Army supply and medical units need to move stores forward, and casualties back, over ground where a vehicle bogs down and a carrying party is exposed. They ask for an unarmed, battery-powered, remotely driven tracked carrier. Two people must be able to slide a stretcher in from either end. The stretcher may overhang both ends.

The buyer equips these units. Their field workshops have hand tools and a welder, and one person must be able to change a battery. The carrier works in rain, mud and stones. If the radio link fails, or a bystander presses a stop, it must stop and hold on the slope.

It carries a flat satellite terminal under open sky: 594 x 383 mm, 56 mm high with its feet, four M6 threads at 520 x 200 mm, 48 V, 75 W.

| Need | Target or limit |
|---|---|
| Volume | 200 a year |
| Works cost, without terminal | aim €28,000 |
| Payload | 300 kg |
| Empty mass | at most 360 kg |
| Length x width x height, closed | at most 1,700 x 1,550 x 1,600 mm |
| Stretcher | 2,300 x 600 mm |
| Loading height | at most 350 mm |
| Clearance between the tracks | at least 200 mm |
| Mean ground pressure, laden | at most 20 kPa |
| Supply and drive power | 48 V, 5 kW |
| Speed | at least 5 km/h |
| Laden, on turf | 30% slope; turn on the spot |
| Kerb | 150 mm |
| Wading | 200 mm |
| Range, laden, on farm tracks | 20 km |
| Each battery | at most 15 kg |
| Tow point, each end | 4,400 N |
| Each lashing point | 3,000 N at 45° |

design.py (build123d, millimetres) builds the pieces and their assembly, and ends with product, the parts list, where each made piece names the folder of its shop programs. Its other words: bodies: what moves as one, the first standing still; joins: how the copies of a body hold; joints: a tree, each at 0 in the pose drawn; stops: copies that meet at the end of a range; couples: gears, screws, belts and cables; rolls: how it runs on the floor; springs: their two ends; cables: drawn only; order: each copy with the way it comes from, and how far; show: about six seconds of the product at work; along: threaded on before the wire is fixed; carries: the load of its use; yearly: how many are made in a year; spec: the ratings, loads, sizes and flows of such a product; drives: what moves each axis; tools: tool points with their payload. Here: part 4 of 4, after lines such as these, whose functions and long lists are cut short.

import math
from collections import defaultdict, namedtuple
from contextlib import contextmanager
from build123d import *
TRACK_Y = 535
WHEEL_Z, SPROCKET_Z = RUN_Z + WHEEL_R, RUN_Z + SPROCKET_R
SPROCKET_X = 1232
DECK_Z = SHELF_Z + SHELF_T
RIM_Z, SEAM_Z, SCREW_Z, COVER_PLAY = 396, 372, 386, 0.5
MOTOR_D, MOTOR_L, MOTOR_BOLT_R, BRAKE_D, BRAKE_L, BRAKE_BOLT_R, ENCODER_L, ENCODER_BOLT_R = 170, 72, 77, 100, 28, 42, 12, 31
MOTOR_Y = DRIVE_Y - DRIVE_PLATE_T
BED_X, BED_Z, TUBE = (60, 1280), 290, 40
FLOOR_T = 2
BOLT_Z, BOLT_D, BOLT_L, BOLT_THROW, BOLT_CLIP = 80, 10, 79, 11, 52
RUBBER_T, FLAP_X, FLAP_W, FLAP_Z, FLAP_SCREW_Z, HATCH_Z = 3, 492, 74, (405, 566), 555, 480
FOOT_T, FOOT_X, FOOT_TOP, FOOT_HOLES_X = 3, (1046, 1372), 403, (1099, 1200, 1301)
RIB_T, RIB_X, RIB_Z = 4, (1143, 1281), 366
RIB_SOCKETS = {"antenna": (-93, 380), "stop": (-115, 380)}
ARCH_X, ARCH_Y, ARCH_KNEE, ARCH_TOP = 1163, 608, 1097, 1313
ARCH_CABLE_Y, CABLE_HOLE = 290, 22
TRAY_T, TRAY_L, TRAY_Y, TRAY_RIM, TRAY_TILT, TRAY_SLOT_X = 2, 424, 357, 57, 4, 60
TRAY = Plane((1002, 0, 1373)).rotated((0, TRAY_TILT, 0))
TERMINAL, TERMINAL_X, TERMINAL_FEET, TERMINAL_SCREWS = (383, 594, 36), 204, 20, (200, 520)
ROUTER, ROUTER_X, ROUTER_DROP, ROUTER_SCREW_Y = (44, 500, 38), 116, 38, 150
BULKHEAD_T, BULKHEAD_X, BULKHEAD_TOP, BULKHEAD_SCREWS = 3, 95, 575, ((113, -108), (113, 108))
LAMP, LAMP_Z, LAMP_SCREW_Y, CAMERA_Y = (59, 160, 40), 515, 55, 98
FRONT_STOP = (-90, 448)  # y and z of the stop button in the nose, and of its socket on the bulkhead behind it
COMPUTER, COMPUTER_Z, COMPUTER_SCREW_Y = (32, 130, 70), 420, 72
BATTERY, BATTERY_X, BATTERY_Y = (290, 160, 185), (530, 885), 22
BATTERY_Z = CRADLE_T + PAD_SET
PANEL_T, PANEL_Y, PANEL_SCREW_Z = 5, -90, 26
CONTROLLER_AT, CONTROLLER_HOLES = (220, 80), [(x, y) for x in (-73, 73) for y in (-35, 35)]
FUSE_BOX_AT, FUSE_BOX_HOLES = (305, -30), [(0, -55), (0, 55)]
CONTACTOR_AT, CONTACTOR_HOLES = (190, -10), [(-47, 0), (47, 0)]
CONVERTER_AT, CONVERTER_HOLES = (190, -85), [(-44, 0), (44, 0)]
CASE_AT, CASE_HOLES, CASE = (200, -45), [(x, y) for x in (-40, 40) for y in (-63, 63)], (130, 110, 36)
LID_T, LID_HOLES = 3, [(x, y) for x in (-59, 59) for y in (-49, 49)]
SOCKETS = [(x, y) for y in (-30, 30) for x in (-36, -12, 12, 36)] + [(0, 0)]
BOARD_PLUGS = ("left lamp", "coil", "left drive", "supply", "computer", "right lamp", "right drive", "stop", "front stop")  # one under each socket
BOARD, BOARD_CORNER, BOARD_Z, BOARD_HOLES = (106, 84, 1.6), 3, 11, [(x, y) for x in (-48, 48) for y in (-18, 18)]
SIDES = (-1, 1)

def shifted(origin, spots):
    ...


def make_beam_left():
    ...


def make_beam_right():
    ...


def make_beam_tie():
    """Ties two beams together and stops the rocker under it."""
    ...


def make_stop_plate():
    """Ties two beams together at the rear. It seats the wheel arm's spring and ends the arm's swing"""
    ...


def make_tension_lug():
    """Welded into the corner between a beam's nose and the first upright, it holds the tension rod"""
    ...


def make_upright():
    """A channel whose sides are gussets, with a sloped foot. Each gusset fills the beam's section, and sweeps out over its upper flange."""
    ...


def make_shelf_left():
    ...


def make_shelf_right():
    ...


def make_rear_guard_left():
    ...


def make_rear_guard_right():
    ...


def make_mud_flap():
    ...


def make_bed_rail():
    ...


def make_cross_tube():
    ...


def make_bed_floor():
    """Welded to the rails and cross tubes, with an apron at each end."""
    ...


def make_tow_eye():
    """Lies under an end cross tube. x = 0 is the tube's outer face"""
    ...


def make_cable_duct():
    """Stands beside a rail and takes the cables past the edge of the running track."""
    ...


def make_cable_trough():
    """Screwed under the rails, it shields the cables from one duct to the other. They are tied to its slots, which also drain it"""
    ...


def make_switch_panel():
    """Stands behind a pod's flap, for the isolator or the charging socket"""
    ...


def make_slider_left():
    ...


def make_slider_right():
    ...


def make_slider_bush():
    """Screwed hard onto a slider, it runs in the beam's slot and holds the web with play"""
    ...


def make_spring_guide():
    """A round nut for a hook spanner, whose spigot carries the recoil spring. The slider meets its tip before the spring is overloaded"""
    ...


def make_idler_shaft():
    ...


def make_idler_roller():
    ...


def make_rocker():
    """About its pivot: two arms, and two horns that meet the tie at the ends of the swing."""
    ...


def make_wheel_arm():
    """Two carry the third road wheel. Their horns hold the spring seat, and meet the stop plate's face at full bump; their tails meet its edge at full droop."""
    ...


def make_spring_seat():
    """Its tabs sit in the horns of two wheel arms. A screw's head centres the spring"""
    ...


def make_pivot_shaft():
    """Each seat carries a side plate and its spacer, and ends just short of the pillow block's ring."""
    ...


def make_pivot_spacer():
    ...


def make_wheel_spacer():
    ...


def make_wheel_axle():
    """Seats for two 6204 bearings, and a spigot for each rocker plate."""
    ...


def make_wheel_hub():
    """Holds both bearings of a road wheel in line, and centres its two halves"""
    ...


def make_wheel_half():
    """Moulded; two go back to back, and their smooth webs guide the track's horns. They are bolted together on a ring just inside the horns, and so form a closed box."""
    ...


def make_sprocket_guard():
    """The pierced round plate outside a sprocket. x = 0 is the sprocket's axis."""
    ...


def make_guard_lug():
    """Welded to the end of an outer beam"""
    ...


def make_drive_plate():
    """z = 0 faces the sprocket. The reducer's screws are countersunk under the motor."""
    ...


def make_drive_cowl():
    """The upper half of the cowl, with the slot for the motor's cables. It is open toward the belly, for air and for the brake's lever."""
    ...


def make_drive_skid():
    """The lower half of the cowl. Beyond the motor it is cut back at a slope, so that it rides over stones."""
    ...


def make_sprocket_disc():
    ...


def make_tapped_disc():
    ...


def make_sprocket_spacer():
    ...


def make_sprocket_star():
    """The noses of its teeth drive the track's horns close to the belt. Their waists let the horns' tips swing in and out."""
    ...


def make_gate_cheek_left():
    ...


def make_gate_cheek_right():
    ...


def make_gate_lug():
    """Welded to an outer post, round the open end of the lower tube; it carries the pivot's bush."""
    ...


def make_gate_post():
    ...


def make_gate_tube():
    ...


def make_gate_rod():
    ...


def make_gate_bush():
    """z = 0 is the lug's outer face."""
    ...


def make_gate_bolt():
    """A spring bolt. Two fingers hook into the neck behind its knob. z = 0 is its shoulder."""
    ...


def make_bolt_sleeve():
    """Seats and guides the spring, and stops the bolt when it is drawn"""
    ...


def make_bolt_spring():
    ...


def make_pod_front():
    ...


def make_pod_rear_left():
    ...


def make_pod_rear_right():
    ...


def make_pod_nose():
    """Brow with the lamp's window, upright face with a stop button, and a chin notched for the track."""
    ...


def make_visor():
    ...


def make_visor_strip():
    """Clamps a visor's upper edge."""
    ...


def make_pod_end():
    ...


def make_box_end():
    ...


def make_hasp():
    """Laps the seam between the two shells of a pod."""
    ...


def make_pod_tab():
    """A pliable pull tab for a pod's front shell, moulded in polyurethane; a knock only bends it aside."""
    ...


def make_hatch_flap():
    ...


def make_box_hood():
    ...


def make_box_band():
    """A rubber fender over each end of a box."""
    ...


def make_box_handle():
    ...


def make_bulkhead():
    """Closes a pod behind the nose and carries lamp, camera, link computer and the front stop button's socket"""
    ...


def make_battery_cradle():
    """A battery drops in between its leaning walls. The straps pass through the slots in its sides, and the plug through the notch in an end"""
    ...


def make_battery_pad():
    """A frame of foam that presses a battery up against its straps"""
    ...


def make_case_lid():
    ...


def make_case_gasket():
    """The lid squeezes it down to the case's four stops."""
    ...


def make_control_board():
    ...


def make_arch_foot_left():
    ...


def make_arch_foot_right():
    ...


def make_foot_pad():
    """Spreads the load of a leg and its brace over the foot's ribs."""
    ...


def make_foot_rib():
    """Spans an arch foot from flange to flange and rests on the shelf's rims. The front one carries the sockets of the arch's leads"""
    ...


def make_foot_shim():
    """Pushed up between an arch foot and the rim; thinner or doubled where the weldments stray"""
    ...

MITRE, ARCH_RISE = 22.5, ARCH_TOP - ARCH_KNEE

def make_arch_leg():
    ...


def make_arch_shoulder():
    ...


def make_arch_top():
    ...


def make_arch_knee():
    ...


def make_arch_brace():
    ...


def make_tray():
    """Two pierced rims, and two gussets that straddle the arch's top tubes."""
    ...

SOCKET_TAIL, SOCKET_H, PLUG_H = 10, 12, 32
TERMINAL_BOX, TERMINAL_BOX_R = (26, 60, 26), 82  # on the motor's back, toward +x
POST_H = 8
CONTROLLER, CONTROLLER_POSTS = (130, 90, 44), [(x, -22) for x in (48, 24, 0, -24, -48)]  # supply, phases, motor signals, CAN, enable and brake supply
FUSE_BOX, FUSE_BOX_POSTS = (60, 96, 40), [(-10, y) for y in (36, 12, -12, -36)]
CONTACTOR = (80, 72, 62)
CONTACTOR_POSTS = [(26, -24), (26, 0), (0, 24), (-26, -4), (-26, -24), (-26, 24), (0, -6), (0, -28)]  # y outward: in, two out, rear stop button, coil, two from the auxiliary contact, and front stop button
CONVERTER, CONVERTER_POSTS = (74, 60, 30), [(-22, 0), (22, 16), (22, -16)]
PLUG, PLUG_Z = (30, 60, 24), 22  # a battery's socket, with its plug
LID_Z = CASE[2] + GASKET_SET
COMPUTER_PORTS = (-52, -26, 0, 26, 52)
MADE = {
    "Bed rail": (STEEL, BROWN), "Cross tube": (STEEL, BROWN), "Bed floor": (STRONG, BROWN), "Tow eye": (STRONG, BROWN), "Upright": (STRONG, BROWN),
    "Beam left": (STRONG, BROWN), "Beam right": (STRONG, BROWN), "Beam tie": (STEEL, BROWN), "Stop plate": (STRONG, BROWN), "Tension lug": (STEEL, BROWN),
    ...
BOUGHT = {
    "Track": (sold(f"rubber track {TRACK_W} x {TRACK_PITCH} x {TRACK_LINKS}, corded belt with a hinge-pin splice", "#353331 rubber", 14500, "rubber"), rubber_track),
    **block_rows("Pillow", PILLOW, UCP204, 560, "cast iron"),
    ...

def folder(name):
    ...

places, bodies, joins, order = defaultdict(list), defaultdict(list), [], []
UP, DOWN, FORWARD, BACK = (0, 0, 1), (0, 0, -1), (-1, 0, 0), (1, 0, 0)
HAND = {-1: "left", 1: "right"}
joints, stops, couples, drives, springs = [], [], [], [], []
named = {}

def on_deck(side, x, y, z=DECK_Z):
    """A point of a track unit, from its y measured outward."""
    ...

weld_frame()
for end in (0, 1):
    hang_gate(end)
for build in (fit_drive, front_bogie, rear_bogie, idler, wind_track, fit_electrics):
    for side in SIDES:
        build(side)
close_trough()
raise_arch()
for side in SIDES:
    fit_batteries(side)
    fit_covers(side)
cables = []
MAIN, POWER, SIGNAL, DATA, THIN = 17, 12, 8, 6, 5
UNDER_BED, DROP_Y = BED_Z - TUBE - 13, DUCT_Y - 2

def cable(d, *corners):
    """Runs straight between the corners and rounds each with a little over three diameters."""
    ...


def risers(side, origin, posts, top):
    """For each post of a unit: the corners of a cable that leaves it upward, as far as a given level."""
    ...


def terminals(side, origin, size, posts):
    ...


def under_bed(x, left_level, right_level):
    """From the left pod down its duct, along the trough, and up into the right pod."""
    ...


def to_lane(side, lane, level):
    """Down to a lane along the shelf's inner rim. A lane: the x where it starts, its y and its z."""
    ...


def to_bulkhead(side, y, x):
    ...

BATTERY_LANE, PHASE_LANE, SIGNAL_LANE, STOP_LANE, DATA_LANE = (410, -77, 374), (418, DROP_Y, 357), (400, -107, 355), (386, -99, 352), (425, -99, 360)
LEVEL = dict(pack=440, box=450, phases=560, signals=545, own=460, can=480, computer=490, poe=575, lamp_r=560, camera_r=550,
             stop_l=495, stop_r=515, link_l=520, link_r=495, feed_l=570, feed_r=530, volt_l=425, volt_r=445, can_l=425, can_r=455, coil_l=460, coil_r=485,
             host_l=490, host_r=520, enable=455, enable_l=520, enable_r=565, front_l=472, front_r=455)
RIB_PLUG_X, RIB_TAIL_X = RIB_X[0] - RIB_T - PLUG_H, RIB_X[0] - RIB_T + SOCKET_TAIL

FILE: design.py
def wire_up():
    drive = {side: terminals(side, CONTROLLER_AT, CONTROLLER, CONTROLLER_POSTS) for side in SIDES}
    fuse = {side: terminals(side, FUSE_BOX_AT, FUSE_BOX, FUSE_BOX_POSTS) for side in SIDES}
    contactor = terminals(-1, CONTACTOR_AT, CONTACTOR, CONTACTOR_POSTS)
    converter = terminals(-1, CONVERTER_AT, CONVERTER, CONVERTER_POSTS)
    board = dict(zip(BOARD_PLUGS, risers(1, CASE_AT, SOCKETS, DECK_Z + LID_Z + LID_T + PLUG_H)))
    computer = risers(1, (BULKHEAD_X + BULKHEAD_T + COMPUTER[0] / 2 + 4, 0), [(0, y) for y in COMPUTER_PORTS], COMPUTER_Z + COMPUTER[2] / 2 + POST_H)
    switch = lambda side, z: [on_deck(side, x, PANEL_Y + 14, z) for x in (370, FLAP_X - 28)]
    plug_x, plug_z = [x - (BATTERY[0] + PLUG[0]) / 2 for x in BATTERY_X], DECK_Z + BATTERY_Z + PLUG_Z
    z = LEVEL
    for side, stop, level in ((-1, contactor[3], z["stop_l"]), (1, board["stop"], z["stop_r"])):
        here = lambda *p: on_deck(side, *p)
        back, box_top = MOTOR_Y - MOTOR_L, SPROCKET_Z + TERMINAL_BOX_R
        cable(POWER, *fuse[side][0](z["pack"]), here(plug_x[0], BATTERY_Y, z["pack"]), here(plug_x[0], BATTERY_Y, plug_z + PLUG[2] / 2))
        cable(POWER, *fuse[side][3](z["box"]), *to_lane(side, BATTERY_LANE, z["box"]), here(550, *BATTERY_LANE[1:]), here(650, -116, plug_z), here(plug_x[1], -116, plug_z),
              here(plug_x[1], BATTERY_Y - PLUG[1] / 2, plug_z))
        cable(POWER, *drive[side][1](z["phases"]), *to_lane(side, PHASE_LANE, z["phases"]), here(SPROCKET_X - 10, *PHASE_LANE[1:]), here(SPROCKET_X - 10, DROP_Y, box_top))
        cable(SIGNAL, *drive[side][2](z["signals"]), *to_lane(side, SIGNAL_LANE, z["signals"]), here(SPROCKET_X - 22, *SIGNAL_LANE[1:]), here(SPROCKET_X + 22, DROP_Y, SIGNAL_LANE[2]),
              here(SPROCKET_X + 22, DROP_Y, box_top))
        box_x, box_z = SPROCKET_X - TERMINAL_BOX[1] / 2, box_top - TERMINAL_BOX[0] / 2
        for start, end, r in ((back - 11, back - 11, BRAKE_D / 2), (back - 20, back - BRAKE_L - 7, 24)):
            cable(THIN, here(box_x, start, box_z), here(SPROCKET_X - 76, start, box_z), here(SPROCKET_X - 76, end, SPROCKET_Z), here(SPROCKET_X - r, end, SPROCKET_Z))
        socket = RIB_SOCKETS["stop"]
        cable(THIN, *stop(level), *to_lane(side, STOP_LANE, level), here(960, *STOP_LANE[1:]), here(1000, STOP_LANE[1] - 1, RIB_Z + 4), here(1060, *socket), here(RIB_PLUG_X, *socket))
        cable(THIN, here(RIB_TAIL_X, *socket), here(RIB_TAIL_X + 45, *socket), here(RIB_X[1] - 30, 0, RIB_Z - 8), here(RIB_X[1] + 10, 0, RIB_Z - 8), here(FOOT_X[1] - 56, 0, SEAM_Z),
              here(FOOT_X[1] - 42, 0, SEAM_Z))
        cable(MAIN if side < 0 else POWER, *fuse[side][2](HATCH_Z - 14), *switch(side, HATCH_Z - 14))
    for side, front, level in ((-1, contactor[7], z["front_l"]), (1, board["front stop"], z["front_r"])):
        start, button = front(level), (side * TRACK_Y + FRONT_STOP[0], FRONT_STOP[1])
        cable(THIN, *start, (140, *start[1][1:]), (140, *button), (BULKHEAD_X + SOCKET_TAIL, *button))
        cable(THIN, (BULKHEAD_X - PLUG_H, *button), (42, *button))
    cable(POWER, *fuse[-1][1](z["link_l"]), *under_bed(370, z["link_l"], z["link_r"]), *fuse[1][1](z["link_r"])[::-1])
    cable(MAIN, *contactor[0](HATCH_Z + 4), *switch(-1, HATCH_Z + 4))
    cable(DATA, *converter[0](HATCH_Z + 24), *switch(-1, HATCH_Z + 24))
    cable(POWER, *contactor[1](z["own"]), *drive[-1][0](z["own"])[::-1])
    cable(POWER, *contactor[2](z["feed_l"]), *under_bed(353, z["feed_l"], z["feed_r"]), *drive[1][0](z["feed_r"])[::-1])
    for d, x, left, right, name in ((DATA, 298, converter[2], board["supply"], "volt"), (THIN, 305, drive[-1][3], board["left drive"], "can"), (THIN, 312, contactor[4], board["coil"], "coil"),
                                    (SIGNAL, 320, converter[1], computer[0], "host"), (THIN, 342, contactor[6], drive[1][4], "enable")):
        cable(d, *left(z[name + "_l"]), *under_bed(x, z[name + "_l"], z[name + "_r"]), *right(z[name + "_r"])[::-1])
    cable(THIN, *to_bulkhead(-1, 0, 135)[::-1], *under_bed(335, LAMP_Z, z["lamp_r"]), *board["left lamp"](z["lamp_r"])[::-1])
    cable(THIN, *to_bulkhead(-1, CAMERA_Y, 135)[::-1], *under_bed(328, LAMP_Z, z["camera_r"]), *computer[1](z["camera_r"])[::-1])
    cable(THIN, *contactor[5](z["enable"]), *drive[-1][4](z["enable"])[::-1])
    for x, y in shifted(CASE_AT, SOCKETS):
        cable(THIN, on_deck(1, x, y, DECK_Z + LID_Z + LID_T - SOCKET_TAIL), on_deck(1, x, y, DECK_Z + BOARD_Z + BOARD[2]))
    cable(THIN, *board["right lamp"](LAMP_Z), *to_bulkhead(1, 0, 125))
    cable(THIN, *computer[4](LAMP_Z), *to_bulkhead(1, CAMERA_Y, 117))
    cable(THIN, *board["right drive"](z["can"]), *drive[1][3](z["can"])[::-1])
    cable(DATA, *board["computer"](z["computer"]), *computer[2](z["computer"])[::-1])
    on_tray = lambda *p: tuple(TRAY.from_local_coords(p))
    router_z, socket = -ROUTER_DROP - ROUTER[2] / 2, RIB_SOCKETS["antenna"]
    cable(DATA, *computer[3](z["poe"]), *to_lane(1, DATA_LANE, z["poe"]), on_deck(1, 800, *DATA_LANE[1:]), on_deck(1, 900, *socket), on_deck(1, RIB_PLUG_X, *socket))
    cable(DATA, on_deck(1, RIB_TAIL_X, *socket), on_deck(1, RIB_TAIL_X + 26, *socket), (ARCH_X, ARCH_Y, socket[1] - 6), (ARCH_X, ARCH_Y, ARCH_KNEE),
          (ARCH_X + 6, ARCH_Y - ARCH_RISE, ARCH_TOP), (ARCH_X + 6, ARCH_CABLE_Y, ARCH_TOP), on_tray(ROUTER_X, ARCH_CABLE_Y, router_z + 4), on_tray(ROUTER_X, ROUTER[1] / 2, router_z + 4))
    cable(DATA, on_tray(ROUTER_X - ROUTER[0] / 2, -180, router_z), on_tray(TRAY_SLOT_X, -180, router_z), on_tray(TRAY_SLOT_X, -180, TRAY_T + TERMINAL_FEET))


wire_up()


def copies(name, piece=None):
    """Every copy of a piece in its place. A bought piece is drawn from its row."""
    piece = piece or BOUGHT[name][1](*BOUGHT[name][2:])
    return [place * piece for place in places[name]]


if __name__ == "__main__":
    assembly = Compound(children=[
        *copies("Bed rail", make_bed_rail()),  # Bed rail
        *copies("Cross tube", make_cross_tube()),  # Cross tube
        *copies("Bed floor", make_bed_floor()),  # Bed floor
        *copies("Lashing saddle"),  # Lashing saddle
        *copies("Lashing ring"),  # Lashing ring
        *copies("Tow eye", make_tow_eye()),  # Tow eye
        *copies("Gate cheek left", make_gate_cheek_left()),  # Gate cheek left
        *copies("Stop peg"),  # Stop peg
        *copies("Gate cheek right", make_gate_cheek_right()),  # Gate cheek right

        *copies("Cable duct", make_cable_duct()),  # Cable duct
        *copies("Beam left", make_beam_left()),  # Beam left
        *copies("Weld nut"),  # Weld nut
        *copies("Beam tie", make_beam_tie()),  # Beam tie
        *copies("Stop plate", make_stop_plate()),  # Stop plate
        *copies("Beam right", make_beam_right()),  # Beam right
        *copies("Upright", make_upright()),  # Upright
        *copies("Tension lug", make_tension_lug()),  # Tension lug
        *copies("Guard lug", make_guard_lug()),  # Guard lug
        *copies("Drive plate", make_drive_plate()),  # Drive plate
        *copies("Drive cowl", make_drive_cowl()),  # Drive cowl
        *copies("Drive skid", make_drive_skid()),  # Drive skid
        *copies("Shelf left", make_shelf_left()),  # Shelf left
        *copies("Clinch nut"),  # Clinch nut
        *copies("Small clinch nut"),  # Small clinch nut
        *copies("Switch panel", make_switch_panel()),  # Switch panel
        *copies("Battery cradle", make_battery_cradle()),  # Battery cradle
        *copies("Rear guard left", make_rear_guard_left()),  # Rear guard left
        *copies("Shelf right", make_shelf_right()),  # Shelf right
        *copies("Rear guard right", make_rear_guard_right()),  # Rear guard right
        *copies("Gate tube", make_gate_tube()),  # Gate tube
        *copies("Gate post", make_gate_post()),  # Gate post
        *copies("Gate rod", make_gate_rod()),  # Gate rod
        *copies("Tube plug"),  # Tube plug
        *copies("Gate lug", make_gate_lug()),  # Gate lug
        *copies("Gate bush", make_gate_bush()),  # Gate bush
        *copies("Gate screw"),  # Gate screw
        *copies("Gate nut"),  # Gate nut
        *copies("Bolt sleeve", make_bolt_sleeve()),  # Bolt sleeve
        *copies("Bolt spring", make_bolt_spring()),  # Bolt spring
        *copies("Gate bolt", make_gate_bolt()),  # Gate bolt
        *copies("Bolt clip"),  # Bolt clip
        *copies("Grommet"),  # Grommet
        *copies("Reducer case"),  # Reducer case
        *copies("Reducer carrier"),  # Reducer carrier
        *copies("Reducer sun"),  # Reducer sun
        *copies("Tapped disc", make_tapped_disc()),  # Tapped disc
        *copies("Sprocket star", make_sprocket_star()),  # Sprocket star
        *copies("Sprocket spacer", make_sprocket_spacer()),  # Sprocket spacer
        *copies("Sprocket disc", make_sprocket_disc()),  # Sprocket disc
        *copies("Small lock washer"),  # Small lock washer
        *copies("Flange screw"),  # Flange screw
        *copies("Reducer screw"),  # Reducer screw
        *copies("Motor stator"),  # Motor stator
        *copies("Motor rotor"),  # Motor rotor
        *copies("Motor screw"),  # Motor screw
        *copies("Brake body"),  # Brake body
        *copies("Brake disc"),  # Brake disc
        *copies("Brake screw"),  # Brake screw
        *copies("Encoder body"),  # Encoder body
        *copies("Encoder disc"),  # Encoder disc
        *copies("Small screw"),  # Small screw
        *copies("Sprocket guard", make_sprocket_guard()),  # Sprocket guard
        *copies("Guard screw"),  # Guard screw
        *copies("Rocker", make_rocker()),  # Rocker
        *copies("Pivot shaft", make_pivot_shaft()),  # Pivot shaft
        *copies("Wheel hub", make_wheel_hub()),  # Wheel hub
        *copies("Wheel bearing inner"),  # Wheel bearing inner
        *copies("Wheel bearing outer"),  # Wheel bearing outer
        *copies("Wheel axle", make_wheel_axle()),  # Wheel axle
        *copies("Wheel half", make_wheel_half()),  # Wheel half
        *copies("Wheel washer"),  # Wheel washer
        *copies("Wheel screw"),  # Wheel screw
        *copies("Wheel nut"),  # Wheel nut
        *copies("Wheel spacer", make_wheel_spacer()),  # Wheel spacer
        *copies("Axle washer"),  # Axle washer
        *copies("Axle screw"),  # Axle screw
        *copies("Pivot spacer", make_pivot_spacer()),  # Pivot spacer
        *copies("Pillow block"),  # Pillow block
        *copies("Pillow ring"),  # Pillow ring
        *copies("Set screw"),  # Set screw
        *copies("Grease nipple"),  # Grease nipple
        *copies("Lock washer"),  # Lock washer
        *copies("Block bolt"),  # Block bolt
        *copies("Spring screw"),  # Spring screw
        *copies("Arm spring"),  # Arm spring
        *copies("Wheel arm", make_wheel_arm()),  # Wheel arm
        *copies("Spring seat", make_spring_seat()),  # Spring seat
        *copies("Tension rod"),  # Tension rod
        *copies("Tension nut"),  # Tension nut
        *copies("Spring guide", make_spring_guide()),  # Spring guide
        *copies("Recoil spring"),  # Recoil spring
        *copies("Slider left", make_slider_left()),  # Slider left
        *copies("Slider nut"),  # Slider nut
        *copies("Slider bush", make_slider_bush()),  # Slider bush
        *copies("Slider screw"),  # Slider screw
        *copies("Slider right", make_slider_right()),  # Slider right
        *copies("Idler shaft", make_idler_shaft()),  # Idler shaft
        *copies("Idler roller", make_idler_roller()),  # Idler roller
        *copies("Idler block"),  # Idler block
        *copies("Idler ring"),  # Idler ring
        *copies("Idler bolt"),  # Idler bolt
        *copies("Block nut"),  # Block nut
        *copies("Track"),  # Track
        *copies("Mud flap", make_mud_flap()),  # Mud flap
        *copies("Pod screw"),  # Pod screw
        *copies("Bulkhead", make_bulkhead()),  # Bulkhead
        *copies("Lamp"),  # Lamp
        *copies("Lamp optic"),  # Lamp optic
        *copies("Camera"),  # Camera
        *copies("Mount screw"),  # Mount screw
        *copies("Board screw"),  # Board screw
        *copies("Deck screw"),  # Deck screw
        *copies("Motor controller"),  # Motor controller
        *copies("Unit screw"),  # Unit screw
        *copies("Fuse box"),  # Fuse box
        *copies("Contactor"),  # Contactor
        *copies("Converter"),  # Converter
        *copies("Isolator"),  # Isolator
        *copies("Lid screw"),  # Lid screw
        *copies("Link computer"),  # Link computer
        *copies("Control case"),  # Control case
        *copies("Control board", make_control_board()),  # Control board
        *copies("Case gasket", make_case_gasket()),  # Case gasket
        *copies("Case lid", make_case_lid()),  # Case lid
        *copies("Panel socket"),  # Panel socket
        *copies("Socket nut"),  # Socket nut
        *copies("Cable plug"),  # Cable plug
        *copies("Charging socket"),  # Charging socket
        *copies("Rivet nut"),  # Rivet nut
        *copies("Cable trough", make_cable_trough()),  # Cable trough
        *copies("Arch top", make_arch_top()),  # Arch top
        *copies("Arch shoulder", make_arch_shoulder()),  # Arch shoulder
        *copies("Arch leg", make_arch_leg()),  # Arch leg
        *copies("Arch knee", make_arch_knee()),  # Arch knee
        *copies("Arch brace", make_arch_brace()),  # Arch brace
        *copies("Foot pad", make_foot_pad()),  # Foot pad
        *copies("Arch foot left", make_arch_foot_left()),  # Arch foot left
        *copies("Foot rib", make_foot_rib()),  # Foot rib
        *copies("Arch foot right", make_arch_foot_right()),  # Arch foot right
        *copies("Tray", make_tray()),  # Tray
        *copies("Foot grommet"),  # Foot grommet
        *copies("Bar grommet"),  # Bar grommet
        *copies("Router"),  # Router
        *copies("Hasp bolt"),  # Hasp bolt
        *copies("Satellite terminal"),  # Satellite terminal
        *copies("Stop button"),  # Stop button
        *copies("Button nut"),  # Button nut
        *copies("Foot shim", make_foot_shim()),  # Foot shim
        *copies("Foot bolt"),  # Foot bolt
        *copies("Dark foot bolt"),  # Dark foot bolt
        *copies("Battery pad", make_battery_pad()),  # Battery pad
        *copies("Battery"),  # Battery
        *copies("Battery strap"),  # Battery strap
        *copies("Box hood", make_box_hood()),  # Box hood
        *copies("Box end", make_box_end()),  # Box end
        *copies("Edge grommet"),  # Edge grommet
        *copies("Box band", make_box_band()),  # Box band
        *copies("Trim screw"),  # Trim screw
        *copies("Box handle", make_box_handle()),  # Box handle
        *copies("Handle screw"),  # Handle screw
        *copies("Eye bolt"),  # Eye bolt
        *copies("Pod rear left", make_pod_rear_left()),  # Pod rear left
        *copies("Pod end", make_pod_end()),  # Pod end
        *copies("Hatch flap", make_hatch_flap()),  # Hatch flap
        *copies("Pod front", make_pod_front()),  # Pod front
        *copies("Pod nose", make_pod_nose()),  # Pod nose
        *copies("Visor", make_visor()),  # Visor
        *copies("Visor strip", make_visor_strip()),  # Visor strip
        *copies("Pod tab", make_pod_tab()),  # Pod tab
        *copies("Hasp", make_hasp()),  # Hasp
        *copies("Pod rear right", make_pod_rear_right()),  # Pod rear right
    ])

BOGIES = [f"{hand} {which} bogie" for hand in HAND.values() for which in ("front", "rear")]

product = {
    "name": "Tracked ground drone, 300 kg carrier",
    "yearly": 200,
    "pieces": {
        **{name: {"folder": folder(name), "material": material, "finish": finish} for name, (material, finish) in MADE.items()},
        **{name: row[0] for name, row in BOUGHT.items()},
    },
    "bodies": dict(bodies),
    "joins": joins,
    "joints": sorted(joints, key=lambda joint: joint["on"] != "frame"),
    "stops": stops,
    "couples": couples,
    "drives": drives,
    "springs": springs,
    "cables": cables,
    "order": order,
    "tools": [{"on": named["floor"], "at": [sum(BED_X) / 2, 0, BED_Z + FLOOR_T], "payload_kg": 300}],
    "carries": [{"on": [named["floor"]], "newtons": 2940}],
    "rolls": {"along": list(FORWARD), "wheels": [[f"{hand} sprocket", named["sprocket", side]] for side, hand in HAND.items()]},
    "show": [
        {"light": True, "seconds": 0.3},
        {"move": {"roll": 900}, "seconds": 2},
        {"move": {"roll": 1100, **{bogie: 3 for bogie in BOGIES}}, "seconds": 0.6},
        {"move": {"roll": 1300, **{bogie: 0 for bogie in BOGIES}}, "seconds": 0.8},
        {"move": {f"{which} gate bolt {n}": BOLT_THROW for which in ("front", "rear") for n in (1, 2)}, "seconds": 0.5},
        {"move": {"front gate": 90, "rear gate": 90}, "seconds": 1.8},
    ],
    "spec": {
        "grams": 320000,
        "volts": 48,
        "watts": 5000,
        "loads": [{"on": named["saddle"], "newtons": 3000, "way": [0, -0.707, 0.707]}, {"on": named["tow eye"], "newtons": 4400, "way": list(BACK)}],
    },
}
